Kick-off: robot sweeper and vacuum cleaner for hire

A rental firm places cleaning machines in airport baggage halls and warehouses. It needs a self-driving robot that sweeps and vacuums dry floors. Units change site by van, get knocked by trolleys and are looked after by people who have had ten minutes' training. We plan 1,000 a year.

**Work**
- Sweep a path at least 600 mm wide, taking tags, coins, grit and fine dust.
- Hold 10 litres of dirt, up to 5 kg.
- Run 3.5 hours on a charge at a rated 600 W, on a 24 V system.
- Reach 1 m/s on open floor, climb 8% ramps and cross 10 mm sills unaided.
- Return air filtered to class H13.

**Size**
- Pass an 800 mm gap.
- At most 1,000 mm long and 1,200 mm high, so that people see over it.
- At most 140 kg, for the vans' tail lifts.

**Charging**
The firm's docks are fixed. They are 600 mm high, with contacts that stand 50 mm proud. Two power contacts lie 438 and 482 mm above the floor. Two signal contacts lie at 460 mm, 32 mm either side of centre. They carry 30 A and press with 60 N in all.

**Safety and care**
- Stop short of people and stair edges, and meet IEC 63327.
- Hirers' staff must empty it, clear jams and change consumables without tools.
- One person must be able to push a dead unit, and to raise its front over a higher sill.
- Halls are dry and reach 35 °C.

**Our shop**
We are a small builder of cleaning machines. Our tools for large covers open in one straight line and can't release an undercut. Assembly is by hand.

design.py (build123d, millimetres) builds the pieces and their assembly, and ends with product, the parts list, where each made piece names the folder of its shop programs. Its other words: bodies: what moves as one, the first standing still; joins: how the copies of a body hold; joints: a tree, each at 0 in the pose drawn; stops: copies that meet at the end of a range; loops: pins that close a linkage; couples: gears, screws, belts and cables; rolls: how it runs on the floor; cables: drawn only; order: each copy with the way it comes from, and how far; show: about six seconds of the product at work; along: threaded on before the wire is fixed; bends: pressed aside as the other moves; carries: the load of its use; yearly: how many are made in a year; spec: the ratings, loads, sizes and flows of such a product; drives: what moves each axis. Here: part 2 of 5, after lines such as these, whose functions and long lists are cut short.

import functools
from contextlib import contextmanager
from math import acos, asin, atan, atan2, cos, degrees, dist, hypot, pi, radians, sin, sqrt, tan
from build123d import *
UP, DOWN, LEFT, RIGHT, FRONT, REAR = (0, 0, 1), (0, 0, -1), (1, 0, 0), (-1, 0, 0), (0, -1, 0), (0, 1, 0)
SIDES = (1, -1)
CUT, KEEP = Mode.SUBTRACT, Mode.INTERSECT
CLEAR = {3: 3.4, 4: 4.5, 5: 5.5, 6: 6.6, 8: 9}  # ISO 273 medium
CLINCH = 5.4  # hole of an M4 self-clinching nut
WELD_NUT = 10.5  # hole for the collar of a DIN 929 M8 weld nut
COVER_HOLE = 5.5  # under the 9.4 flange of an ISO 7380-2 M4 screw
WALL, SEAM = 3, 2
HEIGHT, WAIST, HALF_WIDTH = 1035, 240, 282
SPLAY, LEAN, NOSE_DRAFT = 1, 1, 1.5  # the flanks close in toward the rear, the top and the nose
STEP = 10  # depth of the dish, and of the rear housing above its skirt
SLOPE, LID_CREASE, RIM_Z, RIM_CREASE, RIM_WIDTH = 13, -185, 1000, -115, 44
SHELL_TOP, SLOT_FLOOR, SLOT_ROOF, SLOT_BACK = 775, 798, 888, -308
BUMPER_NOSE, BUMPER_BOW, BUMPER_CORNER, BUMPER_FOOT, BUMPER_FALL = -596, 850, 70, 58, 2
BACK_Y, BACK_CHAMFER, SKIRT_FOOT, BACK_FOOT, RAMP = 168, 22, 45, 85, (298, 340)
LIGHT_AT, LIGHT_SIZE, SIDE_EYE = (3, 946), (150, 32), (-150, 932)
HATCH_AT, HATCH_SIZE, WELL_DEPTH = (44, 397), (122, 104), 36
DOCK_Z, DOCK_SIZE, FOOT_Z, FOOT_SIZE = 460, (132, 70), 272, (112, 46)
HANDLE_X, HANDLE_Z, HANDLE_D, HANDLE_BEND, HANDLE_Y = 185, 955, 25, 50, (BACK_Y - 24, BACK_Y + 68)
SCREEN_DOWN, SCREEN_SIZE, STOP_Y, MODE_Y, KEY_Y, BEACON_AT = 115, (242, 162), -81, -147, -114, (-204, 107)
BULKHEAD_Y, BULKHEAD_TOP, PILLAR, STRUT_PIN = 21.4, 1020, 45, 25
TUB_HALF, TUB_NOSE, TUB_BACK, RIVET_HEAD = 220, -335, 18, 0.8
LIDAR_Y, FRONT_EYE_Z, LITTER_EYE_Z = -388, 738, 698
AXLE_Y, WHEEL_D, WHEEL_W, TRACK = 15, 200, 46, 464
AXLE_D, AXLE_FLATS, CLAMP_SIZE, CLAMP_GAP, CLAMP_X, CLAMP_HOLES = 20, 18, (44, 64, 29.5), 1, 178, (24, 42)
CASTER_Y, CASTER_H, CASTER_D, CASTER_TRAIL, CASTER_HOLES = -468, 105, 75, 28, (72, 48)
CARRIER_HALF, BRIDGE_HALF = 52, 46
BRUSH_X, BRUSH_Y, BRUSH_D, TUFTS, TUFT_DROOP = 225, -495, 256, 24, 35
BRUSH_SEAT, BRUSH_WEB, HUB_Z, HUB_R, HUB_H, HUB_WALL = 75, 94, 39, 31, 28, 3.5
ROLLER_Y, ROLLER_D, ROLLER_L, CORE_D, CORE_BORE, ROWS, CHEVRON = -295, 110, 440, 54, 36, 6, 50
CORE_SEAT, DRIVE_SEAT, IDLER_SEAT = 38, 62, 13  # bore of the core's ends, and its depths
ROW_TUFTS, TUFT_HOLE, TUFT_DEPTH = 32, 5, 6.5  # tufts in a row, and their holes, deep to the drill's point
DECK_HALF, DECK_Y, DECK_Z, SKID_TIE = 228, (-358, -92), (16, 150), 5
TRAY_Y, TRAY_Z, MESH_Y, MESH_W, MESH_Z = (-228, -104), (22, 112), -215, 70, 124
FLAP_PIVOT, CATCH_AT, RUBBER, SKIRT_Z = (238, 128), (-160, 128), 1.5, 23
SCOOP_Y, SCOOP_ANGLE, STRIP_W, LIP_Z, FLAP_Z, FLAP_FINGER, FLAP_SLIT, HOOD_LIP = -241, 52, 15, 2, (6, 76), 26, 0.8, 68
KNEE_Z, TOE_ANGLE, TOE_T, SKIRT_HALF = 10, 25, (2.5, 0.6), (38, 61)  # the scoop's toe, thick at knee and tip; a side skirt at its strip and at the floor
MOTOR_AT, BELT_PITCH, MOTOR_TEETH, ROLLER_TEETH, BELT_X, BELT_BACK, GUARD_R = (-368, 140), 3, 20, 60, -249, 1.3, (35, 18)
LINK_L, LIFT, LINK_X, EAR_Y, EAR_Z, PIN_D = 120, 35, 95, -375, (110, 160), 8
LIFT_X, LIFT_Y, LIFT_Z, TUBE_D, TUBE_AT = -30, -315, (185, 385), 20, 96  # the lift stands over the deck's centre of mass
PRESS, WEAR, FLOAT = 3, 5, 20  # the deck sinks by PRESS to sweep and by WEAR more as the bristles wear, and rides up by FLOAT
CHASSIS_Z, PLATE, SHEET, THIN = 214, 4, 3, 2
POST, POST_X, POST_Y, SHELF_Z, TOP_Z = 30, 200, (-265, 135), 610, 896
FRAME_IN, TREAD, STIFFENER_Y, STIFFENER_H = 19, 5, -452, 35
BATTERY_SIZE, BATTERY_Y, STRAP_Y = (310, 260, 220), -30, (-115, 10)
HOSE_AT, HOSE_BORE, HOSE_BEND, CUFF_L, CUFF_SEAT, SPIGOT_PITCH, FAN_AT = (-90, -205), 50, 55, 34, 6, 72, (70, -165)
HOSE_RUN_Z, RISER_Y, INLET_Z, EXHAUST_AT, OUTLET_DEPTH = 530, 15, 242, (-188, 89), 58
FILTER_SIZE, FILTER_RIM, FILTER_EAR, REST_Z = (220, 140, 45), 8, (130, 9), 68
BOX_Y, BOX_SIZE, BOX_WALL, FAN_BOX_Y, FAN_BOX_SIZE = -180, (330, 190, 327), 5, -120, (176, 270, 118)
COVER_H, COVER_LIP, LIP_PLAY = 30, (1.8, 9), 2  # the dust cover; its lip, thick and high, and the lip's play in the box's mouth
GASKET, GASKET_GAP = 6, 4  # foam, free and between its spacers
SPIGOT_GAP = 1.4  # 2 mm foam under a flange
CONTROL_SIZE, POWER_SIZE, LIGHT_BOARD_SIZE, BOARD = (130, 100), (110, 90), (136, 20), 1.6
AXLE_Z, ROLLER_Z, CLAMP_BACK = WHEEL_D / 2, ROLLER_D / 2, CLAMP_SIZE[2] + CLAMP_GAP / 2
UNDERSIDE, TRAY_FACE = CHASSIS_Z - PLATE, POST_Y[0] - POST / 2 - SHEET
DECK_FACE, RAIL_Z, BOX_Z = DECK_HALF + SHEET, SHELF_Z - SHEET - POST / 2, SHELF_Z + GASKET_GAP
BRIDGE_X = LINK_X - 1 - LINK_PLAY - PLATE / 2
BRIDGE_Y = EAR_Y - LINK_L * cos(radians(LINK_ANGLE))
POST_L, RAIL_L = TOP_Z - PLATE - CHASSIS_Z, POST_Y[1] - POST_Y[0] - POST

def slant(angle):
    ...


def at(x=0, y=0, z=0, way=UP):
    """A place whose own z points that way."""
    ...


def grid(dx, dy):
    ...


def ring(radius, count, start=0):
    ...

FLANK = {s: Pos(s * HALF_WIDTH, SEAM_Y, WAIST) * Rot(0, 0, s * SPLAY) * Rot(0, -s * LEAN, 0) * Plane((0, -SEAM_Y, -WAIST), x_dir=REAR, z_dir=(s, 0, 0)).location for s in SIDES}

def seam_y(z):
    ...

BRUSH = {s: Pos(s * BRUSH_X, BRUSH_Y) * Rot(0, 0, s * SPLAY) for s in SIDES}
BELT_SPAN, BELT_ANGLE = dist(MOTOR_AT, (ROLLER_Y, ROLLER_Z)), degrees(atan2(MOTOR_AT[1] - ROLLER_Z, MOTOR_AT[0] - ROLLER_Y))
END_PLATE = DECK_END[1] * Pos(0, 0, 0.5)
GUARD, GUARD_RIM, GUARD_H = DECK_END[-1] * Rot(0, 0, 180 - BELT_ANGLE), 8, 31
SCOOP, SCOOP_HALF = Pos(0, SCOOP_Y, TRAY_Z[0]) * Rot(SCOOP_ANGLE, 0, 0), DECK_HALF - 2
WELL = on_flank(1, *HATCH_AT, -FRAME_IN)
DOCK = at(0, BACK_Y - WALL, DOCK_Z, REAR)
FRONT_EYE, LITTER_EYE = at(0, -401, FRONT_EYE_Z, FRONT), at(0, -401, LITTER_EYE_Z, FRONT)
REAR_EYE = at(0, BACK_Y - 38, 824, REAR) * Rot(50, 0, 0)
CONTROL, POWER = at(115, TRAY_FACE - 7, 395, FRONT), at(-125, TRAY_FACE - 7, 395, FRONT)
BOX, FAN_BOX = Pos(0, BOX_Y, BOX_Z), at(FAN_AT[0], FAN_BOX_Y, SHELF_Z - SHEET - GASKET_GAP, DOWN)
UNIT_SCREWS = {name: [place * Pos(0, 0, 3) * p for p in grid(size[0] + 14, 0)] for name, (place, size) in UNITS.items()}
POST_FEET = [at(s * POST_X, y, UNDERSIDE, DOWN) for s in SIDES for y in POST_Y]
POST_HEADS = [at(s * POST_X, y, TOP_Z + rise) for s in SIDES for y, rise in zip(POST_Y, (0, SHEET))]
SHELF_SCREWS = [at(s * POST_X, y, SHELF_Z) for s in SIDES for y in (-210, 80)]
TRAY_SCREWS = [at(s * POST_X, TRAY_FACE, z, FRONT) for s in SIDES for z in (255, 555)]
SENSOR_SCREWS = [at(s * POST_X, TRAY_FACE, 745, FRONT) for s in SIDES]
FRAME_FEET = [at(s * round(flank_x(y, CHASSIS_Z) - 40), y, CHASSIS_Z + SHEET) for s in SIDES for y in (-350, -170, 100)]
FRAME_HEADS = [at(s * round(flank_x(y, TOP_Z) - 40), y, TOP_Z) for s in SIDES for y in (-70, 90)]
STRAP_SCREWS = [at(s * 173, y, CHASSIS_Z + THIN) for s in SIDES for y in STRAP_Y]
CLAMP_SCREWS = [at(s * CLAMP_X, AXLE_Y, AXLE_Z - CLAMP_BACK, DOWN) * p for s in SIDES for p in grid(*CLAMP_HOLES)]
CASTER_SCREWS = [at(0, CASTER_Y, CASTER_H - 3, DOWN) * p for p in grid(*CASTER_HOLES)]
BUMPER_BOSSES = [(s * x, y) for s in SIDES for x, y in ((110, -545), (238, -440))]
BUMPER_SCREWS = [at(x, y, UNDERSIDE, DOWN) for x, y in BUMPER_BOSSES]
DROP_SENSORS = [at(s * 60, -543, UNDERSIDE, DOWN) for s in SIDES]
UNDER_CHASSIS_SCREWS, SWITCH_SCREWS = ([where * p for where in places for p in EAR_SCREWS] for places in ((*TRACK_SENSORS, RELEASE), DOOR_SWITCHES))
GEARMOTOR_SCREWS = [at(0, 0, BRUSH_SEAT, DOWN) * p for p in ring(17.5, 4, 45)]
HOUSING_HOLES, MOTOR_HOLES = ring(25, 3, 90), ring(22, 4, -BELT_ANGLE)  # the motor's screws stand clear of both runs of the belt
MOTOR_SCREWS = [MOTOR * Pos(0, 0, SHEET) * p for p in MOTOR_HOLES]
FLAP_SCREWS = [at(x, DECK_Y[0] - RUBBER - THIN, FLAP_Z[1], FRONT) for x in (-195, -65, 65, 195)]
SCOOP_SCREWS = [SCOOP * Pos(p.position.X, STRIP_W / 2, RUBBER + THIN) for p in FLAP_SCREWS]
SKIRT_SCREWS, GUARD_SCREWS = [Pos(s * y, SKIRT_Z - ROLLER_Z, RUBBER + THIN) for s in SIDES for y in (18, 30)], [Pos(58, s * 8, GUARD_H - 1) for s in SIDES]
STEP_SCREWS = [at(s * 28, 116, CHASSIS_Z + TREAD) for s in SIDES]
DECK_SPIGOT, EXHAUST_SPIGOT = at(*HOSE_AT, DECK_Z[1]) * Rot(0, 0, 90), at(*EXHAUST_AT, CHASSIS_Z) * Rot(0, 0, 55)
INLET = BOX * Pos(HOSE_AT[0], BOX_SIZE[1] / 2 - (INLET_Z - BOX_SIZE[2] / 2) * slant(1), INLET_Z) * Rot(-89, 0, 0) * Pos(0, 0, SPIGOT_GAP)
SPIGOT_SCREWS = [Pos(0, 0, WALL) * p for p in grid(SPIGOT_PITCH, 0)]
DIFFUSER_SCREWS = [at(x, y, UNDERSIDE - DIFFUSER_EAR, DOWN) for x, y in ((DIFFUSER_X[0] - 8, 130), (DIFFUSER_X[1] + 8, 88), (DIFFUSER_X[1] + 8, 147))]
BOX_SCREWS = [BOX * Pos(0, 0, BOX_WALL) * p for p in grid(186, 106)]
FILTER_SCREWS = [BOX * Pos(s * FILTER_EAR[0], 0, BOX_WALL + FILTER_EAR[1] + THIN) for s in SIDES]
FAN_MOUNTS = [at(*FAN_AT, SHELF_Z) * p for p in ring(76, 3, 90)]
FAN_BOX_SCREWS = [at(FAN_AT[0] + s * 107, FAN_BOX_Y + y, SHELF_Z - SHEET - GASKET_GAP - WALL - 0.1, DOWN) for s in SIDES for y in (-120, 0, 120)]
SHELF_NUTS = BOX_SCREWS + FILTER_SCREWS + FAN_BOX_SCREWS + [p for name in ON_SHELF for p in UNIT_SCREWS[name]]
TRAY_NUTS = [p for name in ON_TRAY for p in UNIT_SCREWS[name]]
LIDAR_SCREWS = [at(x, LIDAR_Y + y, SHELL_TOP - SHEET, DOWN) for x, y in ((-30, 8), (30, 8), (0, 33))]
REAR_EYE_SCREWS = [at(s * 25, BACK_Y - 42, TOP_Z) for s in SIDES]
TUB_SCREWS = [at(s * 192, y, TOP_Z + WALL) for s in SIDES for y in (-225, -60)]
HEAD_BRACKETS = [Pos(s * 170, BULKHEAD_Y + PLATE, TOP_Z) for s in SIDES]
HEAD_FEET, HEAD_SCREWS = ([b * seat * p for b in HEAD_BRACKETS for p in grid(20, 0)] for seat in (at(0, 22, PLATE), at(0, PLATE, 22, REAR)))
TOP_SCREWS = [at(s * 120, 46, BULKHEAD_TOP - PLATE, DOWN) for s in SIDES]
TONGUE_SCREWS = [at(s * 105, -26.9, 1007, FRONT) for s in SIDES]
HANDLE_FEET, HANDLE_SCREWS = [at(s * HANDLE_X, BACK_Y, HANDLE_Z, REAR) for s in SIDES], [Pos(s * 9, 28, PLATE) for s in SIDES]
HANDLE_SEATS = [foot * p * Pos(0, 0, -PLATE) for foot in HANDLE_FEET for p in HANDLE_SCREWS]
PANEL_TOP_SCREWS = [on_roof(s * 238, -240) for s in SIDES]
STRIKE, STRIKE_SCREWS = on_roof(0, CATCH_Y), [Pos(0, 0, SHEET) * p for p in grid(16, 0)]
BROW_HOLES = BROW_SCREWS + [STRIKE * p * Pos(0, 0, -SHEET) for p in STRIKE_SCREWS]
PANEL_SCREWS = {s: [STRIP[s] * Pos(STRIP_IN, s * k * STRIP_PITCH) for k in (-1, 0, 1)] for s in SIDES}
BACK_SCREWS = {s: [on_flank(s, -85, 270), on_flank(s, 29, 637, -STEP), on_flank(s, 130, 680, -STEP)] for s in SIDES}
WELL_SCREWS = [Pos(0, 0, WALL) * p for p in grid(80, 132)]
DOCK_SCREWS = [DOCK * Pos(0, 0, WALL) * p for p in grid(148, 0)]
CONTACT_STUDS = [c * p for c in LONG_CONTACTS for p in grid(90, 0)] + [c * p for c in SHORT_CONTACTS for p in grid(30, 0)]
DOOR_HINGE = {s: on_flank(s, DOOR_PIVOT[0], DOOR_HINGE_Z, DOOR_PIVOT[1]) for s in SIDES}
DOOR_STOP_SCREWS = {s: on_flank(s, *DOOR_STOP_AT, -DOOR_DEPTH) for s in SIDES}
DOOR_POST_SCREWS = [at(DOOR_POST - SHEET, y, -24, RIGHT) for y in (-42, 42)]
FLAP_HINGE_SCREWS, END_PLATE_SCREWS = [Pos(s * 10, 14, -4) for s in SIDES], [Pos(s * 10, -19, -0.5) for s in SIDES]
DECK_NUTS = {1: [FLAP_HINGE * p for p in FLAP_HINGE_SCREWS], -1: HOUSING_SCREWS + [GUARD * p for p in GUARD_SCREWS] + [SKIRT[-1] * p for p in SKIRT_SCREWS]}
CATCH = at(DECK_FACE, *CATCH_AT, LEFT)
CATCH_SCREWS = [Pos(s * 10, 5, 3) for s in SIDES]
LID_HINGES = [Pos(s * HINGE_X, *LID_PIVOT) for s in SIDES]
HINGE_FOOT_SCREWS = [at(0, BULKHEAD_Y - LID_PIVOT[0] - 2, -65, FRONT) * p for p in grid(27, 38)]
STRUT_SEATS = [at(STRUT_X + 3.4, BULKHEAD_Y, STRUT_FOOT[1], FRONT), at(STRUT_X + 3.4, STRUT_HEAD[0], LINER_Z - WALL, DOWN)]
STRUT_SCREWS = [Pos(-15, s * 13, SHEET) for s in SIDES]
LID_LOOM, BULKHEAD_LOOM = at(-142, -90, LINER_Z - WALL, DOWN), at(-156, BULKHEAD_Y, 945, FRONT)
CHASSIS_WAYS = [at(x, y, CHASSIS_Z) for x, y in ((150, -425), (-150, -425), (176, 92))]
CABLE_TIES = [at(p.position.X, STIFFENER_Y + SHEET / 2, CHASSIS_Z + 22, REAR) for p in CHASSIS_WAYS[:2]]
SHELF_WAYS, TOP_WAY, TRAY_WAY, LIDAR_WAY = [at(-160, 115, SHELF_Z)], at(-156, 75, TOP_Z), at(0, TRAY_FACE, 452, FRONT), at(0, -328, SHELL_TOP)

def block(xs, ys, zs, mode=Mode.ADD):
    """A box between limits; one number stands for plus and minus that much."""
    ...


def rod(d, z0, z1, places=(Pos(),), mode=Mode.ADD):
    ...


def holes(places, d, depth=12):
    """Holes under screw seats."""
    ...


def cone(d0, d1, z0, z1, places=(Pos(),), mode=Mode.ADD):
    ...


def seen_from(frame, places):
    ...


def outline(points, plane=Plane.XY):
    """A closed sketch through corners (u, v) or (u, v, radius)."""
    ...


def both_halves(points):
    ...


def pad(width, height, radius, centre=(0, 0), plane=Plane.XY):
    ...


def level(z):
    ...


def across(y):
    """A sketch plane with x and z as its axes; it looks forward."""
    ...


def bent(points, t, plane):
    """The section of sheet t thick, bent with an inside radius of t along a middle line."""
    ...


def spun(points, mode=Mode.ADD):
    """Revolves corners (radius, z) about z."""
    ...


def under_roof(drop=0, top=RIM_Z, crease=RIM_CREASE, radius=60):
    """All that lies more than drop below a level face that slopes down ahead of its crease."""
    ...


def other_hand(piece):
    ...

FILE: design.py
def make_handle():
    depth = HANDLE_Y[1] - HANDLE_Y[0]
    with BuildPart() as part:
        with BuildLine():
            FilletPolyline((-HANDLE_X, 0), (-HANDLE_X, depth), (HANDLE_X, depth), (HANDLE_X, 0), radius=HANDLE_BEND)
        with BuildSketch(Plane.XZ), Locations((-HANDLE_X, 0)):
            Circle(HANDLE_D / 2)
            Circle(HANDLE_D / 2 - THIN, mode=CUT)
        sweep()
    return part.part


def make_handle_foot():
    with BuildPart() as part:
        extrude(outline(both_halves([(21, -21, 20), (21, 41, 10)])), PLATE)
        rod(HANDLE_D + 0.1, 0, PLATE, mode=CUT)
        holes(HANDLE_SCREWS, CLEAR[6])
    return part.part


def make_dock_plate():
    with BuildPart() as part:
        extrude(pad(DOCK_SIZE[0] + 34, DOCK_SIZE[1] + 14, 6), -6)
        holes(CONTACT_STUDS + seen_from(DOCK, DOCK_SCREWS), CLEAR[4])
    return part.part


def dock_contact(length, width, pitch):
    with BuildPart() as part:
        extrude(pad(length, width, 5), SHEET)
        rod(4, 0, SHEET, grid(pitch, 0), CUT)
    return part.part


def make_power_contact():
    return dock_contact(122, 16, 90)


def make_signal_contact():
    return dock_contact(58, 12, 30)


@functools.cache
def tub_body(inset):
    """The room in the tub and above its flange (inset 0), or that and the tub's wall (inset WALL)."""
    floor = TOP_Z + WALL - inset
    half, nose = TUB_HALF - 5 + inset, TUB_NOSE + 2 - inset
    plan = [(half, nose, 46 + inset), (half, 60 + inset, 12 + inset), (136 - inset, 60 + inset, 12 + inset), (136 - inset, -22 + inset, 22 - inset)]
    with BuildPart() as part:
        extrude(outline(both_halves(plan), level(floor)), RIM_Z - floor)
        draft(part.faces().sort_by(Axis.Z)[1:-1], level(TOP_Z + WALL), -3)
        fillet(part.edges().group_by(Axis.Z)[0], 5 + inset)
        with BuildPart():
            block(280, (-440, 90), (900, RIM_Z + 15))
            add(under_roof(WALL + RIVET_HEAD + inset), mode=CUT)
        fillet(part.edges(Select.NEW), 6 - inset)
    return part.part


def tub_outline():
    """The flange's edge, with notches for the bulkhead's feet, the dust box's opening and room for two screw heads."""
    with BuildSketch() as sketch:
        add(outline(both_halves([(249, -408, 85), (249, TUB_BACK), (208, TUB_BACK), (208, -14, 5), (152, -14, 5), (152, TUB_BACK)])))
        add(pad(BOX_SIZE[0] + 6, BOX_SIZE[1] + 6, 20, (0, BOX_Y)), mode=CUT)
        with Locations(*((s * POST_X, POST_Y[0]) for s in SIDES)):
            Circle(8.5, mode=CUT)
    return sketch.sketch


def make_tub():
    with BuildPart() as part:
        extrude(level(TOP_Z - 5) * tub_outline(), RIM_Z - TOP_Z + 5)
        add(tub_body(WALL), mode=KEEP)
        add(tub_body(0), mode=CUT)
        holes(BROW_HOLES + PANEL_TOP_SCREWS, 6, 9)
        holes(TUB_SCREWS, COVER_HOLE, 5)
    return part.part


def cover_body(inset):
    """Its skirt clears the rotomoulded box by 2.4 all round."""
    with BuildPart() as part:
        extrude(pad(BOX_SIZE[0] + 6 - 2 * inset, BOX_SIZE[1] + 6 - 2 * inset, 12 - inset), COVER_H - inset, taper=1)
        fillet(part.edges().group_by(Axis.Z)[-1], 5 - inset)
        for s in SIDES:
            extrude(pad(26 + 2 * inset, 106 + 2 * inset, 4 + inset, (s * 105, 0), level(20 - inset)), 15, taper=-5, mode=CUT)
    return part.part


def cover_notch():
    with BuildPart() as part:
        extrude(outline(both_halves([(46, -1), (42, 16, 4)]), across(-85)), 20)
    return part.part


def cover_lip():
    """Stands in the dust box's mouth and props its rim, which the vacuum would draw off the gasket"""
    (thick, high), root = COVER_LIP, level(COVER_H - WALL)
    with BuildPart() as part:
        extrude(root * box_mouth(LIP_PLAY), -high, taper=0.6)
        chamfer(part.edges().group_by(Axis.Z)[0], 1)
        extrude(root * box_mouth(LIP_PLAY + thick), -high, taper=-0.6, mode=CUT)
    return part.part


def make_dust_cover():
    with BuildPart() as part:
        add(cover_body(0))
        extrude(pad(104, 22, 4, (0, -80), level(COVER_H)), 1, taper=30)
        add([cover_body(WALL), cover_notch()], mode=CUT)
        add(cover_lip())
        fillet(part.edges(Select.LAST).group_by(Axis.Z)[-1], WALL / 4)
    return part.part


def make_loom_plate():
    with BuildPart() as part:
        extrude(pad(36, 44, 2), THIN)
        rod(14, 0, THIN, mode=CUT)
    return part.part


def make_strike_plate(drilled=True):
    with BuildPart() as part:
        extrude(pad(30, 18, 2), SHEET)
        if drilled:
            holes(STRIKE_SCREWS, COVER_HOLE)
            cone(5, 9, -2, 0, STRIKE_SCREWS, CUT)
    return part.part


def make_screen_gasket():
    with BuildPart() as part:
        extrude(pad(SCREEN_SIZE[0] + 14, SCREEN_SIZE[1] + 14, 6), -1)
        extrude(pad(*SCREEN_SIZE, 7), -1, mode=CUT)
    return part.part


# ================================================================ Chassis and frame
def make_chassis_plate():
    through = [(POST_FEET, CLEAR[8]), (STEP_SCREWS, WELD_NUT), (BUMPER_SCREWS, 6.6), (DROP_SENSORS, 18.5), (CHASSIS_WAYS, 30), ([at(*HOSE_AT, CHASSIS_Z)], 84)]
    tapped = FRAME_FEET + STRAP_SCREWS + UNIT_SCREWS["Main fuse"] + UNIT_SCREWS["Floor sensor"] + UNDER_CHASSIS_SCREWS + SWITCH_SCREWS + DIFFUSER_SCREWS + [EXHAUST_SPIGOT * p for p in SPIGOT_SCREWS]
    with BuildPart() as part:
        extrude(outline(both_halves([(140, -560, 60), (250, -522, 25), (258, -400), (250, 168, 10)]), level(UNDERSIDE)), PLATE)
        extrude(pad(56, 76, 10, (LIFT_X, LIFT_Y + 8), level(UNDERSIDE)), PLATE, mode=CUT)
        with BuildSketch(level(UNDERSIDE)):
            with Locations(EXHAUST_AT):
                Circle(HOSE_BORE / 2 - 2)
            add(diffuser_plan(THIN), mode=KEEP)
        extrude(amount=PLATE, mode=CUT)
        for places, d in through + [(tapped, 4)]:
            holes(places, d, 20)
    return part.part


def make_chassis_stiffener():
    """Stands on edge round the plate's nose, and takes the caster's load back to the wheels."""
    with BuildPart() as part:
        extrude(bent(both_halves([(220, 50), (220, -385), (170, STIFFENER_Y)]), SHEET, level(CHASSIS_Z)), STIFFENER_H)
        holes(CABLE_TIES, 6.5, 4)
    return part.part


def make_battery_stop():
    with BuildPart() as part:
        extrude(outline(both_halves([(50, 0), (50, 20, 5)])), PLATE)
    return part.part


def make_wheel_carrier():
    floor = AXLE_Z + CLAMP_BACK + PLATE / 2
    with BuildPart() as part:
        extrude(bent([(AXLE_Y - CARRIER_HALF, UNDERSIDE), (AXLE_Y - CARRIER_HALF, floor), (AXLE_Y + CARRIER_HALF, floor), (AXLE_Y + CARRIER_HALF, UNDERSIDE)], PLATE, Plane.YZ), CLAMP_X + 26, both=True)
        holes(CLAMP_SCREWS, WELD_NUT, 2 * (CLAMP_BACK + PLATE))
    return part.part


def link_pivots(y, rise):
    return [at(0, y, z + rise, LEFT) for z in EAR_Z]


def make_caster_bridge():
    half, floor = BRIDGE_X, CASTER_H + PLATE / 2
    with BuildPart() as part:
        extrude(bent([(-half, UNDERSIDE), (-half, floor), (half, floor), (half, UNDERSIDE)], PLATE, across(CASTER_Y)), BRIDGE_HALF, both=True)
        holes(CASTER_SCREWS, WELD_NUT)
        rod(PIN_D + 0.2, -100, 100, link_pivots(BRIDGE_Y, LIFT / 2), CUT)
    return part.part


def make_brush_bracket():
    """Carries a side brush's motor, and the door's hinge on its web; drilled for either side."""
    web, floor = BRUSH_WEB - SHEET / 2, BRUSH_SEAT + SHEET / 2
    with BuildPart() as part:
        extrude(bent([(web, UNDERSIDE), (web, floor), (-30, floor)], SHEET, Plane.YZ), 40, both=True)
        extrude(outline(both_halves([(40, -30, 28), (40, 100)])), CHASSIS_Z, mode=KEEP)
        holes(GEARMOTOR_SCREWS, CLEAR[4])
        holes([at(0, 0, BRUSH_SEAT, DOWN)], 22.3)
        holes([BRUSH[s].inverse() * at(s * BUMPER_BOSSES[1][0], BUMPER_BOSSES[1][1], BRUSH_SEAT, DOWN) for s in SIDES], 16)  # for the driver
        block(6, (-40, 0), (0, 90), CUT)  # the shaft slides in here
        holes([BRUSH[s].inverse() * DOOR_HINGE[s] * p for s in SIDES for p in DOOR_POST_SCREWS], CLINCH)
    return part.part


def make_axle_clamp():
    """Two halves squeeze the flats of a hub motor's axle, and leave a gap. Their screws, at 20 N m, put 130 MPa in the metal under the groove."""
    length, width, height = CLAMP_SIZE
    with BuildPart() as part:
        block(length / 2, width / 2, (0, height))
        block(length, AXLE_D / 2 + 0.1, (CLAMP_BACK - AXLE_FLATS / 2, CLAMP_BACK), CUT)
        rod(CLEAR[8], 0, height, grid(*CLAMP_HOLES), CUT)
    return part.part


def make_foot_step():
    """The tread for tilting the robot back over a sill. Its foot is the battery's rear stop: unbolted, it lets the battery slide out."""
    foot, tread, tip, half = CHASSIS_Z + TREAD / 2, FOOT_Z - FOOT_SIZE[1] / 2 + 6, BACK_Y + STEP + 22, FOOT_SIZE[0] / 2 - 9
    with BuildPart() as part:
        extrude(bent([(BATTERY_Y + BATTERY_SIZE[1] / 2 + 1, foot), (150, foot), (150, tread), (tip, tread)], TREAD, Plane.YZ), half, both=True)
        extrude(outline(both_halves([(half, 0), (half, tip, 8)])), 300, mode=KEEP)
        holes(STEP_SCREWS, CLEAR[8])
    return part.part


def make_tip_guard():
    """A rib that takes the foot step's load into the wheel carrier's wall; it meets the floor at 16 degrees, before the robot tips over backward."""
    wall = AXLE_Y + CARRIER_HALF + PLATE / 2
    with BuildPart() as part:
        extrude(outline([(wall, UNDERSIDE), (160, UNDERSIDE), (116, 24, 6), (86, 24, 6), (wall, AXLE_Z + CLAMP_BACK + 2 * PLATE)]), PLATE)
    return part.part


def make_bumper_stay():
    """Runs on from the caster bridge's wall, and backs the bumper's skirt behind the contact edge."""
    root, nose = CASTER_Y - BRIDGE_HALF, BUMPER_NOSE + 10
    with BuildPart() as part:
        extrude(outline([(root, UNDERSIDE), (nose + 30, UNDERSIDE), (nose + 30, 110, 15), (nose, BUMPER_FOOT + 32, 4), (nose, BUMPER_FOOT + 2, 4), (nose + 20, BUMPER_FOOT + 2, 10), (root, CASTER_H + 2 * PLATE)]), PLATE)
    return part.part


def profile_section():
    """30 x 30 slotted profile with 8 mm slots."""
    half = [(4.1, 15), (4.1, 12.8), (8.25, 12.8), (8.25, 10), (4.25, 6)]
    quarter = [(15, 13.8), (13.8, 15)] + both_halves(half)
    return [p for k in range(4) for p in [[(u, v), (-v, u), (-u, -v), (v, -u)][k] for u, v in quarter]]


def profile(length, cross=()):
    with BuildPart() as part:
        extrude(outline(profile_section()), length)
        rod(6.8, 0, length, mode=CUT)
        holes([at(0, 0, length), at(way=DOWN)], 8, 24)
        if cross:
            rod(8.5, -20, 20, cross, CUT)
    return part.part


def make_upright():
    return profile(POST_L, [at(0, 0, RAIL_Z - CHASSIS_Z, FRONT)])


def make_rail():
    return profile(RAIL_L)


SIDE_EYE_SCREWS = [at(*SIDE_EYE, -FRAME_IN - SHEET, DOWN) * p for p in grid(22, 0)]


@functools.cache
def make_left_frame():
    """Stands behind the left flank and carries its covers; drawn on that flank."""
    middle = -FRAME_IN - SHEET / 2
    flat = lambda z, out: (WAIST + (z - WAIST - out * sin(radians(LEAN))) / cos(radians(LEAN)), out)
    foot, head = CHASSIS_Z + SHEET / 2, TOP_Z - PLATE - SHEET / 2
    edge = lambda z, back=22: (seam_y(z) + back, z)
    with BuildPart() as part:
        extrude(bent([flat(foot, -52), flat(foot, middle), flat(head, middle), flat(head, -52)], SHEET, Plane.YZ), 400, both=True)
        extrude(outline([(-382, 200), (-382, 232), (*edge(825), 10), (-178, 860), (-90, 860), (-90, 900), (112, 900), (112, 720), (144, 700, 6), (144, 300, 10), (116, 250), (116, 200)]), -60, mode=KEEP)
        extrude(outline([(-178, 850), (-122, 850), (-122, SIDE_EYE[1] + 22, 6), (-178, SIDE_EYE[1] + 22, 6)], level(-FRAME_IN)), -SHEET)
        windows = [[(*edge(275, 75), 15), (-125, 275, 15), (-55, 510, 15), (*edge(510, 75), 15)], [(*edge(555, 75), 15), (-42, 555, 15), (-5, 690, 15), (65, 720, 15), (65, 805, 15), (*edge(805, 75), 15)]]
        for window in [outline(w) for w in windows] + [pad(HATCH_SIZE[0] + 12, HATCH_SIZE[1] + 14, 9, HATCH_AT)]:
            extrude(window, -30, mode=CUT)
        holes(seen_from(FLANK[1], PANEL_SCREWS[1] + BACK_SCREWS[1] + [DOOR_STOP_SCREWS[1]] + [WELL * p for p in WELL_SCREWS]), CLINCH, 30)
        holes(seen_from(FLANK[1], FRAME_FEET[:3]), 5.5, 5)
        holes(seen_from(FLANK[1], FRAME_HEADS[:2]), CLINCH, 9)
        holes(SIDE_EYE_SCREWS, CLEAR[3])
    return part.part


def make_right_frame():
    return other_hand(make_left_frame())


def make_battery_strap():
    half, foot, top = BATTERY_SIZE[0] / 2 + 2, THIN / 2, BATTERY_SIZE[2] + 2 + THIN / 2
    with BuildPart() as part:
        extrude(bent(both_halves([(184, foot), (half, foot), (half, top)]), THIN, Plane.XZ), 15, both=True)
        holes([at(p.position.X, 0, THIN) for p in STRAP_SCREWS[::2]], 5.5)
    return part.part


def make_strap_pad():
    with BuildPart() as part:
        extrude(pad(30, 28, 2), 3)
    return part.part


def make_shelf():
    notch = POST / 2 + 1
    edge = [(POST_X - notch, POST_Y[0] - 13), (POST_X - notch, POST_Y[0] + notch, 1), (POST_X + 15, POST_Y[0] + notch), (POST_X + 15, POST_Y[1] - notch), (POST_X - notch, POST_Y[1] - notch, 1), (POST_X - notch, POST_Y[1] + 10)]
    with BuildPart() as part:
        extrude(outline(both_halves(edge), level(SHELF_Z)), -SHEET)
        holes([at(HOSE_AT[0], RISER_Y, SHELF_Z)], HOSE_BORE + 14)
        for k, length in zip(range(-2, 3), (30, 45, 49, 45, 30)):  # a finger guard over the fan
            extrude(pad(6, length, 3, (FAN_AT[0] + 9 * k, FAN_AT[1]), level(SHELF_Z)), -SHEET, mode=CUT)
        for places, d in ((SHELF_SCREWS, CLEAR[6]), (FAN_MOUNTS, CLEAR[4]), (SHELF_WAYS, 30), (SHELF_NUTS, CLINCH)):
            holes(places, d, 24)
    return part.part


def board_holes(size):
    return grid(size[0] - 10, size[1] - 10)


def make_electronics_tray():
    with BuildPart() as part:
        extrude(pad(2 * POST_X + POST, 340, 6, (0, 408), across(TRAY_FACE)), -SHEET)
        holes(TRAY_SCREWS, CLEAR[6])
        holes([TRAY_WAY], 30)
        holes(TRAY_NUTS, CLINCH)
        holes([CONTROL * p for p in board_holes(CONTROL_SIZE)] + [POWER * p for p in board_holes(POWER_SIZE)], 4.2)
    return part.part


def make_top_plate():
    with BuildPart() as part:
        extrude(outline(both_halves([(222, -296, 8), (222, -105), (238, -90), (236, 110), (222, 124), (222, 154, 6)]), level(TOP_Z)), -PLATE)
        extrude(pad(BOX_SIZE[0] + 6, BOX_SIZE[1] + 6, 20, (0, BOX_Y), level(TOP_Z)), -PLATE, mode=CUT)
        extrude(pad(240, 150, 20, (0, 30), level(TOP_Z)), -PLATE, mode=CUT)
        for places, d in ((POST_HEADS, CLEAR[8]), (FRAME_HEADS, 5.5), (REAR_EYE_SCREWS, CLEAR[4]), (TUB_SCREWS + HEAD_FEET, 4), ([TOP_WAY], 30)):
            holes(places, d)
    return part.part


def make_handle_plate():
    wall, foot = BACK_Y - WALL - SHEET / 2, TOP_Z + SHEET / 2
    with BuildPart() as part:
        extrude(bent([(115, foot), (wall, foot), (wall, HANDLE_Z + 40)], SHEET, Plane.YZ), POST_X + 15, both=True)
        holes(POST_HEADS[1::2], CLEAR[8], 4)
        holes(HANDLE_FEET, HANDLE_D + 2)
        holes(HANDLE_SEATS, 8.7)
        holes([at(p.position.X, BACK_Y, p.position.Z, REAR) for p in HEAD_SCREWS], 12)  # for the driver
        rod(10, 0, 4, REAR_EYE_SCREWS, CUT)
    return part.part


def make_bulkhead():
    """Carries the lid's hinges, the strut and the rear top."""
    wall, foot, top = BULKHEAD_Y + PLATE / 2, TOP_Z + PLATE / 2, BULKHEAD_TOP - PLATE / 2
    with BuildPart() as part:
        extrude(bent([(-10, foot), (wall, foot), (wall, top), (58, top)], PLATE, Plane.YZ), 214, both=True)
        block(156, (-20, 30), (TOP_Z - 1, TOP_Z + 12), CUT)
        for s in SIDES:
            block((s * 205, s * 220), (-20, 30), (TOP_Z - 1, TOP_Z + 12), CUT)
        holes(TOP_SCREWS, CLEAR[4], 5)
        holes(HEAD_SCREWS, 4)
        holes([h * p for h in LID_HINGES for p in HINGE_FOOT_SCREWS] + [STRUT_SEATS[0] * p for p in STRUT_SCREWS], 4, 8)
        holes(TONGUE_SCREWS, 4, PILLAR + 10)
        holes([BULKHEAD_LOOM], 26, 5)  # the loom plate keeps the loom off this edge
    return part.part


def make_bulkhead_gusset():
    """Welded behind a hinge; it bears on the top plate when the open lid is pushed back."""
    back = BULKHEAD_Y + PLATE
    with BuildPart() as part:
        extrude(outline([(back, TOP_Z), (95, TOP_Z), (95, TOP_Z + 8, 4), (back + 8, TOP_Z + 100, 4), (back, TOP_Z + 100)]), PLATE)
    return part.part


def make_head_bracket():
    """Holds the bulkhead down on the top plate, by screws that are driven from the rear."""
    with BuildPart() as part:
        extrude(bent([(PLATE / 2, 31), (PLATE / 2, PLATE / 2), (31, PLATE / 2)], PLATE, Plane.YZ), 18, both=True)
        holes(seen_from(HEAD_BRACKETS[0], HEAD_FEET[:2] + HEAD_SCREWS[:2]), 5, 5)
    return part.part


CAMERA_SCREWS, MODULE_SCREWS = [at(0, 0, -SHEET, DOWN) * p for p in grid(45, 0)], [at(0, 0, -SHEET, DOWN) * p for p in grid(22, 0)]

def make_sensor_bracket():
    """The lidar stands on it, and two cameras hang on its nose."""
    top, back, nose = SHELL_TOP - SHEET / 2, TRAY_FACE + SHEET / 2, FRONT_EYE.position.Y + SHEET / 2
    with BuildPart() as part:
        extrude(bent([(back, 730), (back, top), (nose, top), (nose, LITTER_EYE_Z - 18)], SHEET, Plane.YZ), POST_X + 15, both=True)
        extrude(outline(both_halves([(48, -420), (48, -365, 10), (POST_X + 15, -305, 10), (POST_X + 15, -270)]), level(600)), 200, mode=KEEP)
        holes(SENSOR_SCREWS, CLEAR[6], 4)
        holes(LIDAR_SCREWS, CLEAR[4])
        holes([FRONT_EYE * p for p in CAMERA_SCREWS] + [LITTER_EYE * p for p in MODULE_SCREWS], CLEAR[3], 4)
        holes([LIDAR_WAY], 30)
    return part.part


def make_rear_camera_bracket():
    low, high = ((REAR_EYE * Pos(0, v, -SHEET / 2)).position for v in (-14, 28))
    head = TOP_Z - PLATE - SHEET / 2
    with BuildPart() as part:
        extrude(bent([(low.Y, low.Z), (high.Y, high.Z), (high.Y, head), (BACK_Y - 54, head)], SHEET, Plane.YZ), 35, both=True)
        holes([REAR_EYE * p for p in CAMERA_SCREWS], CLEAR[3], 4)
        holes(REAR_EYE_SCREWS, CLINCH)
    return part.part


def make_strut_bracket():
    """Its upright leg lies on x = 0."""
    with BuildPart() as part:
        extrude(bent([(-23, SHEET / 2), (SHEET / 2, SHEET / 2), (SHEET / 2, 36)], SHEET, Plane.XZ), 20, both=True)
        extrude(outline(both_halves([(20, -1), (20, 36, 10)]), Plane.YZ), 30, both=True, mode=KEEP)
        holes(STRUT_SCREWS, CLEAR[4])
        holes([at(SHEET, 0, STRUT_PIN, LEFT)], PIN_D + 0.2, 4)
    return part.part


# ================================================================ Sweeping deck
HOOD = [(DECK_Y[0] + 1, HOOD_LIP), (DECK_Y[0] + 1, 95), (DECK_Y[0] + 33, DECK_Z[1] - 1), (DECK_Y[1] - 1, DECK_Z[1] - 1), (DECK_Y[1] - 1, TRAY_Z[0] - THIN)]


def hood_slope(z, inward):
    """The y of a face of the hood's slope."""
    (y0, z0), (y1, z1) = HOOD[1:3]
    return y0 + ((z - z0) * (y1 - y0) + inward * dist(*HOOD[1:3])) / (z1 - z0)


# In line with the scoop's screws, for the driver
HOOD_PORTS = [Pos(p.position.X, hood_slope(114, -THIN / 2), 114) * Rot(degrees(atan2(HOOD[2][1] - HOOD[1][1], HOOD[2][0] - HOOD[1][0])), 0, 0) for p in SCOOP_SCREWS]


def make_deck_hood():
    with BuildPart() as part:
        extrude(bent(HOOD, THIN, Plane.YZ), DECK_HALF, both=True)
        holes([DECK_SPIGOT], 45)
        holes(HOOD_PORTS, 10, 3)
        holes([DECK_SPIGOT * p for p in SPIGOT_SCREWS] + FLAP_SCREWS, CLINCH)
    return part.part


def make_deck_floor():
    """The tray slides on it."""
    with BuildPart() as part:
        block(DECK_HALF, (SCOOP_Y + SHEET / sin(radians(SCOOP_ANGLE)), DECK_Y[1] - THIN), (TRAY_Z[0] - THIN, TRAY_Z[0]))
    return part.part


def make_scoop_plate():
    """Rises from the floor's front edge and carries the scoop; no steel hangs below the floor"""
    with BuildPart() as part:
        block(DECK_HALF, (0, STRIP_W), (-SHEET, 0))
        holes(seen_from(SCOOP, SCOOP_SCREWS), 4)
    return part.part


def make_deck_baffle():
    """The seat of the filter mesh; air leaves through its window"""
    with BuildPart() as part:
        block(DECK_HALF, (hood_slope(MESH_Z, THIN / 2), DECK_Y[1] - THIN), (MESH_Z - THIN, MESH_Z))
        extrude(pad(410, MESH_W - 20, 6, (0, MESH_Y), level(MESH_Z)), -THIN, mode=CUT)
    return part.part


def make_mesh_guide():
    """One on each side of the mesh's way leads its nose into the far slot"""
    with BuildPart() as part:
        block(DECK_HALF - 2, 5, (0, SHEET))
    return part.part


SKID = [(DECK_Y[0], DECK_Z[0] + 11, 4), (DECK_Y[0] + 17, DECK_Z[0], 6), (DECK_Y[1] - 9, DECK_Z[0], 6), (DECK_Y[1] + 3, DECK_Z[0] + 8, 4)]


def deck_side(front):
    """An end wall, seen from the left, with the slot that guides the mesh. Its foot is a skid, ramped at both ends, that lifts the deck over a sill."""
    with BuildPart() as part:
        extrude(outline([*SKID, (DECK_Y[1] + 3, DECK_Z[1] + 4, 6), *front]), SHEET)
        block((MESH_Y - MESH_W / 2 - 0.3, MESH_Y + MESH_W / 2 + 0.3), (MESH_Z - 0.5, MESH_Z + 3), 5, CUT)
    return part.part


def make_left_deck_side():
    """The tray's window follows its taper and round bottom, so that it goes in one way up only."""
    frame, taper = at(DECK_HALF, way=LEFT), (TRAY_Z[1] - TRAY_Z[0]) * slant(1)
    with BuildPart() as part:
        add(deck_side([(DECK_Y[0], DECK_Z[1] + 4, 6)]))
        holes([Pos(ROLLER_Y, ROLLER_Z, SHEET)], ROLLER_D + 2)
        extrude(outline([(SKID[1][0] + 2, DECK_Z[0]), (SCOOP_Y, DECK_Z[0]), (SCOOP_Y, DECK_Z[0] + SKID_TIE), (SKID[1][0], DECK_Z[0] + SKID_TIE)]), SHEET)  # the skid runs on under the roller, and backs its front ramp
        extrude(outline([(TRAY_Y[0] + taper, TRAY_Z[0], 5), (TRAY_Y[1] - taper, TRAY_Z[0], 5), (TRAY_Y[1], TRAY_Z[1], 1.5), (TRAY_Y[0], TRAY_Z[1], 1.5)]), SHEET, mode=CUT)
        holes(seen_from(frame, DECK_NUTS[1]), CLINCH)
        holes(seen_from(frame, [CATCH * p for p in CATCH_SCREWS]), 3)
    return part.part


def make_right_deck_side():
    frame, (y, z) = at(-DECK_FACE, way=LEFT), MOTOR_AT
    with BuildPart() as part:
        add(deck_side([(y + 50, DECK_Z[1] + 4), (y + 30, z + 29), (y - 29, z + 29, 20), (y - 29, z - 27, 20), (DECK_Y[0], z - 42)]))
        holes([Pos(ROLLER_Y, ROLLER_Z, SHEET)], HOUSING_D + 0.2)
        for seat, d in [(Pos(y, z), 25.3)] + [(p, CLEAR[4]) for p in seen_from(frame, MOTOR_SCREWS)]:
            extrude(Pos(seat.position.X, seat.position.Y) * Rot(0, 0, BELT_ANGLE) * pad(d + 3, d, d), SHEET, mode=CUT)  # slots set the belt's tension
        extrude(Pos(y, z) * Rot(0, 0, BELT_ANGLE + 45) * pad(60, 9, 1, (30, 0)), SHEET, mode=CUT)  # the motor's shaft slides in here
        holes(seen_from(frame, DECK_NUTS[-1]), CLINCH, GUARD_H + 5)
    return part.part


def belt_outline(big, small, z=0):
    """Round the roller's axis at the origin and the motor's along +x."""
    a = acos((big - small) / BELT_SPAN)
    p, q = (big * cos(a), big * sin(a)), (BELT_SPAN + small * cos(a), small * sin(a))
    with BuildSketch(level(z)) as sketch:
        with BuildLine():
            Line((p[0], -p[1]), (q[0], -q[1]))
            ThreePointArc((q[0], -q[1]), (BELT_SPAN + small, 0), q)
            Line(q, p)
            ThreePointArc(p, (-big, 0), (p[0], -p[1]))
        make_face()
    return sketch.sketch


def guard_body(inset):
    with BuildPart() as part:
        extrude(belt_outline(*(r - inset for r in GUARD_R), GUARD_RIM), GUARD_H - GUARD_RIM - inset, taper=1)
        fillet(part.edges().group_by(Axis.Z)[-1], 3 - inset)
    return part.part


def make_belt_guard():
    """Keeps fingers and litter out of the belt. It ends 4 above the skid, which meets a sill first"""
    with BuildPart() as part:
        add(guard_body(0))
        add(guard_body(THIN), mode=CUT)
        cone(9, 10, 1 - GUARD_H, 0, GUARD_SCREWS)
        cone(CLEAR[4] + 0.7, CLEAR[4], 1 - GUARD_H, 0, GUARD_SCREWS, CUT)
        holes(GUARD_SCREWS, 8.2, 0)
        holes([Pos(0, 0, GUARD_H)], 19, 3)
    return part.part


def make_end_plate():
    """Swings up on its hinge; its hole carries the roller's idler cap."""
    with BuildPart() as part:
        with BuildSketch():
            Circle(60)
            add(outline(both_halves([(36, 40), (20, 64, 4)])))
            add(outline(both_halves([(70, DECK_Z[0] - ROLLER_Z), (70, -70)])), mode=CUT)
            Circle(19, mode=CUT)
        extrude(amount=PLATE)
        holes([Pos(0, FLAP_PIVOT[1] - ROLLER_Z, PLATE) * p for p in END_PLATE_SCREWS] + SKIRT_SCREWS, 4)
    return part.part


def make_deck_ear():
    """Welded to the hood's slope; two lift links pivot on it"""
    face = lambda z: (hood_slope(z, -THIN / 2), z)
    with BuildPart() as part:
        extrude(outline([face(99), face(145), (EAR_Y + 10, EAR_Z[1] + 11, 8), (EAR_Y - 11, EAR_Z[1] + 11, 10), (EAR_Y - 11, 99, 10)]), PLATE)
        holes([Pos(EAR_Y, z, PLATE) for z in EAR_Z], PIN_D + 0.2)
    return part.part


def make_lift_lug():
    """The deck hangs by the top of this slot on the actuator's pin, and is free to ride up"""
    with BuildPart() as part:
        extrude(outline([(LIFT_Y - 8, DECK_Z[1]), (LIFT_Y + 26, DECK_Z[1]), (LIFT_Y + 11, LIFT_Z[0] + 11, 8), (LIFT_Y - 13, LIFT_Z[0] + 11, 8)]), PLATE)
        extrude(pad(PIN_D + 0.3, FLOAT + PIN_D + 0.1, PIN_D, (LIFT_Y, LIFT_Z[0] - FLOAT / 2)), PLATE, mode=CUT)
    return part.part


def make_lift_mast():
    y, z = LIFT_Y, LIFT_Z[1]
    with BuildPart() as part:
        extrude(outline([(y - 100, CHASSIS_Z), (y - 38, CHASSIS_Z), (y - 38, z - 12, 10), (y + 12, z - 12, 10), (y + 12, z + 14, 10), (y - 70, z + 26, 15)]), PLATE)
        holes([Pos(y, z, PLATE)], PIN_D + 0.2)
    return part.part


def make_lift_link():
    with BuildPart() as part:
        extrude(pad(LINK_L + 22, 22, 11, (LINK_L / 2, 0)), PLATE)
        holes([Pos(x, 0, PLATE) for x in (0, LINK_L)], 10)
    return part.part


def make_torque_tube():
    """Welded between the lower links, it keeps both ends of the deck at one height"""
    with BuildPart() as part:
        rod(TUBE_D, -LINK_X, LINK_X)
        rod(TUBE_D - 2 * THIN, -LINK_X, LINK_X, mode=CUT)
    return part.part


def make_front_flap():
    """Sweeping, it hangs 3 above the floor, and the air comes in there. Grit and coins pass under it, and larger litter pushes its fingers aside."""
    foot = FLAP_Z[0]
    with BuildPart() as part:
        extrude(outline([(-DECK_HALF, foot, 2), (DECK_FACE + 9, foot, 2), (262, 42, 4), (262, 90, 2), (-DECK_HALF, 90, 2)]), RUBBER)
        for k in range(-8, 9):
            extrude(pad(FLAP_SLIT, 2 * (HOOD_LIP - 2 - foot), 1, (k * FLAP_FINGER, foot)), RUBBER, mode=CUT)
        holes([Pos(p.position.X, p.position.Z, RUBBER) for p in FLAP_SCREWS], 5)
    return part.part


def scoop_section():
    """Along the scoop plate and off it: a clamped web, a shoulder under the plate's edge, and a tapered toe."""
    knee, turn = Vector((KNEE_Z - TRAY_Z[0]) / sin(radians(SCOOP_ANGLE)), 0), TOE_ANGLE - SCOOP_ANGLE
    tip = [knee + Vector((LIP_Z - KNEE_Z) / sin(radians(TOE_ANGLE)), v).rotate(Axis.Z, turn) for v in (TOE_T[1], 0)]
    back = RUBBER - TOE_T[0]
    return [(STRIP_W, 0), (STRIP_W, RUBBER), (knee.X, RUBBER), *((p.X, p.Y) for p in tip), (knee.X, back), (-0.5, back), (-0.5, 0)]


def make_scoop():
    """The polyurethane ramp up which the roller throws litter into the tray. Sweeping, its toe is pressed on the floor by 1, and by 6 with worn bristles; it lies too flat to tuck under"""
    with BuildPart() as part:
        extrude(outline(scoop_section(), Plane.YZ), SCOOP_HALF, both=True)
        holes(seen_from(SCOOP, SCOOP_SCREWS), 5)
    return part.part


def side_seal(t, *foot):
    """Closes the gap under an end of the roller, whose axis is the origin."""
    with BuildPart() as part:
        extrude(outline(both_halves([(y, z - ROLLER_Z, r) for y, z, r in (*foot, (SKIRT_HALF[0], SKIRT_Z + 6, 3))])), t)
        holes(SKIRT_SCREWS, CLEAR[4])
    return part.part


def make_side_skirt():
    """It wipes the floor, and its wings run under the skid from the front flap to behind the scoop."""
    neck, wing = SKIRT_HALF
    return side_seal(RUBBER, (wing, LIP_Z, 5), (wing, DECK_Z[0] - 0.8, 2), (neck, DECK_Z[0] - 0.8, 1))


def make_skirt_strip():
    return side_seal(THIN, (SKIRT_HALF[0], SKIRT_Z - 6, 3))


def make_flap_strip():
    with BuildPart() as part:
        extrude(pad(2 * DECK_HALF - 10, STRIP_W, 3), THIN)
        holes([Pos(p.position.X, 0, THIN) for p in FLAP_SCREWS], 5)
    return part.part


def tray_body(inset):
    height = TRAY_Z[1] - TRAY_Z[0] - 1
    with BuildPart() as part:
        extrude(pad(2 * DECK_HALF + 3 - 2 * inset, TRAY_Y[1] - TRAY_Y[0] - 1 - 2 * inset, 8 - inset, plane=level(height)), inset - height, taper=1)
        fillet(part.edges().group_by(Axis.Z)[0], 5 - inset)
    return part.part


def tray_mouth():
    with BuildPart() as part:
        extrude(outline(both_halves([(214, 8, 6), (220, 100)]), across(-50)), 20)
    return part.part


TRAY = Pos(1.6, sum(TRAY_Y) / 2, TRAY_Z[0])


def make_debris_tray():
    """The catch bears on the rib at its end, and its wing lies over the roller's end plate and locks that too"""
    top = TRAY_Z[1] - TRAY_Z[0] - 1
    wing, stem = END_PLATE.position.X + PLATE + 1.9 - TRAY.position.X, -50
    with BuildPart() as part:
        add(tray_body(0))
        extrude(pad(36, 32, 5, (DECK_HALF + 2, -30), level(top)), -2.5, taper=2)  # pull tab
        extrude(outline([(DECK_HALF - 1, stem + 1.5), (wing + 1.5, stem + 1.5, 4), (wing + 1.5, stem - 30), (wing - 1.5, stem - 30), (wing - 1.5, stem - 1.5, 1), (DECK_HALF - 1, stem - 1.5)], level(top)), -66, taper=0.55)
        extrude(pad(7, 2.4, 0.8, (DECK_HALF + 2.6, CATCH_AT[0] - TRAY.position.Y), level(top)), -20, taper=0.55)
        add([tray_body(2.5), tray_mouth()], mode=CUT)
    return part.part


def make_mesh_frame():
    """Its tapered nose finds the far slot, and its pull tab lies on a magnet."""
    tab, nose, half = DECK_FACE + 4 + THIN / 2, -DECK_FACE - 18, MESH_W / 2
    with BuildPart() as part:
        extrude(bent([(nose, THIN / 2), (tab, THIN / 2), (tab, 22)], THIN, Plane.XZ), half, both=True)
        for s in SIDES:
            extrude(outline([(nose, s * (half - 8)), (nose + 16, s * half), (nose, s * half)]), THIN, mode=CUT)
        for k in (-1, 0, 1):
            extrude(pad(130, MESH_W - 20, 5, (k * 140, 0)), THIN, mode=CUT)
    return part.part


def core_seat(depth):
    """Radii and depths from an end of the core: lead-in, bore and shoulder."""
    return [(CORE_SEAT / 2 + 2, 0), (CORE_SEAT / 2, 2.5), (CORE_SEAT / 2, depth), (CORE_BORE / 2, depth)]


TUFT_PITCH, TUFT_GRIP = ROLLER_L / ROW_TUFTS, TUFT_DEPTH - TUFT_HOLE / 2 / slant(59)
ROW_SEATS = [Rot(0, 0, CHEVRON * abs(2 * k + 1 - ROW_TUFTS) / ROW_TUFTS) * at(CORE_D / 2, 0, (k + 0.5) * TUFT_PITCH - ROLLER_L / 2, LEFT) for k in range(ROW_TUFTS)]
CORE_HOLES = [row * seat for row in ring(0, ROWS) for seat in ROW_SEATS]


def make_roller_core():
    """A thick tube with a blind hole for every tuft."""
    half = ROLLER_L / 2
    with BuildPart() as drill:
        spun([(0, -TUFT_DEPTH), (TUFT_HOLE / 2, -TUFT_GRIP), (TUFT_HOLE / 2, 1), (0, 1)])
    with BuildPart() as part:
        spun([(CORE_D / 2, half), (CORE_D / 2, -half), *((r, z - half) for r, z in core_seat(DRIVE_SEAT)), *((r, half - z) for r, z in core_seat(IDLER_SEAT)[::-1])])
        with Locations(*CORE_HOLES):
            add(drill.part, mode=CUT)
    return part.part


def two_flats(d, flats):
    with BuildSketch() as sketch:
        Circle(d / 2)
        Rectangle(d + 2, flats, mode=KEEP)
    return sketch.sketch


BEARING = (12, 28, 8)  # 6001-2RS
SEAT_R = (BEARING[1] - 0.02) / 2  # N7
DOG_D, DOG_FLATS, DOG_L, HOUSING_L, HOUSING_D, FLANGE_D, SHAFT_L, PULLEY_W = 20, 12, 28, 45, 36, 60, 67, 18
DRAW = 0.5  # the pulley stands so far past the shaft's end, so that its screw clamps it and both inner rings; the outer bearing stays as far off its shoulder
SPACER_L = HOUSING_L - 2 * BEARING[2] + DRAW
FUNNEL = (3, 5)  # wide and deep; the housing pilots the core to within 1 before the dog's point gets there


def plug_pockets():
    """They leave a wall round the socket, and ribs where the dog's corners bear."""
    with BuildSketch() as sketch:
        Circle(CORE_SEAT / 2 - THIN)
        add(two_flats(DOG_D + 4.6, DOG_FLATS + 2 * FUNNEL[0] + 2), mode=CUT)
        with GridLocations(12, 0, 2, 1):
            Rectangle(1.6, CORE_SEAT, mode=CUT)
    return sketch.sketch


def make_drive_plug():
    """Bonded against the shoulder in the roller's core, and cored from both ends, with a funnelled socket for the drive shaft's dog."""
    length, flat, floor = DOG_L + 2, DOG_FLATS / 2 + 0.35, 2.5
    with BuildPart() as socket:
        extrude(outline(both_halves([(flat - 0.25, floor), (flat, length - FUNNEL[1]), (flat + FUNNEL[0], length)]), Plane.YZ), DOG_D, both=True)
        spun([(0, floor), (DOG_D / 2 + 0.1, floor), (DOG_D / 2 + 0.35, length - FUNNEL[1]), (DOG_D / 2 + 1.5, length), (0, length)], KEEP)
    with BuildPart() as part:
        cone(CORE_SEAT - 0.1 - 2 * length * slant(0.55), CORE_SEAT - 0.1, 0, length)
        for end in (Pos(), at(0, 0, length, DOWN)):
            extrude(end * plug_pockets(), (length - floor) / 2, taper=0.6, mode=CUT)
        add(socket.part, mode=CUT)
    return part.part


IDLER_PLUG_R, IDLER_PLUG_BORE = CORE_SEAT / 2 - 0.05, [(14.4, IDLER_SEAT), (SEAT_R, IDLER_SEAT - 0.4), (SEAT_R, 5), (12.5, 5), (12.5, 0)]


def make_idler_plug():
    with BuildPart() as part:
        spun([*IDLER_PLUG_BORE, (IDLER_PLUG_R, 0), (IDLER_PLUG_R, IDLER_PLUG_BORE[0][1])])
    return part.part


IDLER_CAP = [(5.5, 0), (6, 0.5), (6, 8), (8, 8), (8, 9.5), (23.5, 9.5), (24, 10), (24, 18.8), (23.5, 19.3), (18.7, 19.3), (18.7, 22.5), (17.2, 24.5)]
DRIVE_SHAFT = [(5.5, 0), (6, 0.5), (6, SHAFT_L), (8, SHAFT_L), (8, SHAFT_L + 1), (DOG_D / 2, SHAFT_L + 1), (DOG_D / 2, SHAFT_L + DOG_L - 5), (DOG_D / 2 - 6, SHAFT_L + DOG_L + 1)]
HOUSING_OUTSIDE = [(FLANGE_D / 2 - 0.5, 0), (FLANGE_D / 2, 0.5), (FLANGE_D / 2, 5), (HOUSING_D / 2, 5), (HOUSING_D / 2, HOUSING_L - 4), (HOUSING_D / 2 - 2, HOUSING_L)]
HOUSING_BORE = [(14.4, 0), (SEAT_R, 0.4), (SEAT_R, 8), (12, 8), (12, HOUSING_L - 8), (SEAT_R, HOUSING_L - 8), (SEAT_R, HOUSING_L - 0.4), (14.4, HOUSING_L)]


def make_idler_cap():
    with BuildPart() as part:
        spun([(0, 0), *IDLER_CAP, (0, IDLER_CAP[-1][1])])
    return part.part


def make_drive_shaft():
    with BuildPart() as part:
        spun([(0, 0), *DRIVE_SHAFT, (0, DRIVE_SHAFT[-1][1])])
        for s in SIDES:
            block(12, (s * DOG_FLATS / 2, s * 12), (SHAFT_L + 2, SHAFT_L + DOG_L + 2), CUT)
        block(8, (5, 8), (0, PULLEY_W), CUT)  # the pulley's flat
        rod(4, 0, 10, mode=CUT)
    return part.part


def make_bearing_housing():
    with BuildPart() as part:
        spun(HOUSING_OUTSIDE + HOUSING_BORE[::-1])
        rod(CLEAR[4], 0, 5, HOUSING_HOLES, CUT)
    return part.part


TUFT_Z = 11
TUFT_SEATS = [p * Pos(0, 0, TUFT_Z) * Rot(0, 90 + TUFT_DROOP, 0) for p in ring(HUB_R + TUFT_Z * slant(TUFT_DROOP), TUFTS)]


def make_brush_hub(drilled=True):
    """A bowl whose wall stands square to the tufts, with a socket for the motor's flatted shaft."""
    wall, rim = HUB_WALL / cos(radians(TUFT_DROOP)), HUB_R + HUB_H * slant(TUFT_DROOP)
    with BuildPart() as part:
        spun([(2.25, 0), (HUB_R, 0, 3), (rim - 1, HUB_H - 1 / slant(TUFT_DROOP)), (rim - 1, HUB_H), (rim - wall, HUB_H), (HUB_R + HUB_WALL * slant(TUFT_DROOP) - wall, HUB_WALL, 1.5), (8.4, HUB_WALL, 1), (8, 22), (2.25, 22)])
        extrude(level(HUB_WALL) * two_flats(10.1, 8.1), 20, taper=-0.55, mode=CUT)
        if drilled:
            holes(TUFT_SEATS, 5, 5)
    return part.part


# ================================================================ Air path
def spigot_flange():
    with BuildSketch() as sketch:
        Circle(HOSE_BORE / 2 + 5)
        SlotCenterToCenter(SPIGOT_PITCH, 16)
    return sketch.sketch


def make_spigot_gasket():
    with BuildPart() as part:
        extrude(spigot_flange(), -THIN)
        rod(HOSE_BORE + 2, -THIN, 0, mode=CUT)
        holes(SPIGOT_SCREWS, CLEAR[4])
    return part.part


def make_spigot():
    with BuildPart() as part:
        extrude(spigot_flange(), WALL)
        cone(HOSE_BORE, HOSE_BORE - 0.6, WALL, 30)
        cone(HOSE_BORE - 5, HOSE_BORE - 5.8, 0, 30, mode=CUT)
        holes(SPIGOT_SCREWS, CLEAR[4])
    return part.part


INLET_NOSE, INLET_BEAD, COLLAR = 23.5, 19, (13.5, 17.5)  # from the flange: tip, crest of the bead, and the bag's collar


def make_bag_inlet():
    """Passes the dust box's rear wall, high up. The bag's rubber eye is pushed over its bead."""
    radius = HOSE_BORE / 2
    with BuildPart() as part:
        add(make_spigot())
        spun([(0, 0), (radius, 0), (radius, -COLLAR[1]), (radius + 1, -INLET_BEAD), (radius - 1, -INLET_NOSE), (0, -INLET_NOSE)])
        cone(HOSE_BORE - 4.4, HOSE_BORE - 5, -INLET_NOSE, 0, mode=CUT)
    return part.part


def box_body(inset):
    """Parted at half height, with draft both ways."""
    length, width, height = BOX_SIZE
    with BuildPart() as part:
        extrude(pad(length - 2 * inset, width - 2 * inset, 22 - inset, plane=level(height / 2)), height / 2 - inset, both=True, taper=1)
        fillet(part.edges().group_by(Axis.Z)[0] + part.edges().group_by(Axis.Z)[-1], 8 - inset)
    return part.part


def box_mouth(inset=0):
    return pad(BOX_SIZE[0] - 38 - 2 * inset, BOX_SIZE[1] - 38 - 2 * inset, 10 - inset)


def box_port():
    with BuildSketch() as sketch, Locations((FAN_AT[0], FAN_AT[1] - BOX_Y)):
        Circle(22.5)
    return sketch.sketch


BOX_FLOOR_SCREWS = seen_from(BOX, BOX_SCREWS + FILTER_SCREWS)
BOX_INLET, INLET_HOLE = BOX.inverse() * INLET * Pos(0, 0, -SPIGOT_GAP), HOSE_BORE + 4


def make_dust_box():
    with BuildPart() as part:
        add(box_body(0))
        extrude(level(BOX_SIZE[2]) * box_mouth(), -10, mode=CUT)
        add(box_body(BOX_WALL), mode=CUT)
        extrude(box_port(), 10, mode=CUT)
        holes(BOX_FLOOR_SCREWS, 5.5, 16)
        holes([BOX_INLET], INLET_HOLE)
        holes([BOX_INLET * p for p in SPIGOT_SCREWS], 5.5)
    return part.part


def make_floor_gasket():
    with BuildPart() as part:
        extrude(pad(BOX_SIZE[0] - 24, BOX_SIZE[1] - 24, 12), GASKET)
        extrude(box_port(), GASKET, mode=CUT)
        rod(9, -30, 30, seen_from(BOX, FAN_MOUNTS[1:] + FAN_BOX_SCREWS) + BOX_FLOOR_SCREWS, CUT)
    return part.part


def make_cover_gasket():
    with BuildPart() as part:
        extrude(pad(BOX_SIZE[0] - 22, BOX_SIZE[1] - 22, 14), 3)
        extrude(box_mouth(), 3, mode=CUT)
    return part.part


def make_filter_gasket():
    length, width, _ = FILTER_SIZE
    with BuildPart() as part:
        extrude(pad(length, width, 6), GASKET)
        extrude(pad(length - 2 * FILTER_RIM, width - 2 * FILTER_RIM, 3), GASKET, mode=CUT)
    return part.part


def make_bag_rest():
    """A slotted table that carries the bag clear of the filter."""
    leg, foot, top = FILTER_SIZE[0] / 2 + 4, BOX_WALL + FILTER_EAR[1] + THIN / 2, REST_Z - THIN / 2
    with BuildPart() as part:
        extrude(bent(both_halves([(FILTER_EAR[0] + 11, foot), (leg, foot), (leg, top)]), THIN, Plane.XZ), 62, both=True)
        for k in range(-4, 5):
            extrude(pad(15, 104, 8, (22 * k, 0), level(REST_Z)), -THIN, mode=CUT)
        holes(seen_from(BOX, FILTER_SCREWS), 5.5)
    return part.part


def make_fan_seal():
    with BuildPart() as part:
        rod(80, 0, 9)
        rod(50, 0, 9, mode=CUT)
    return part.part
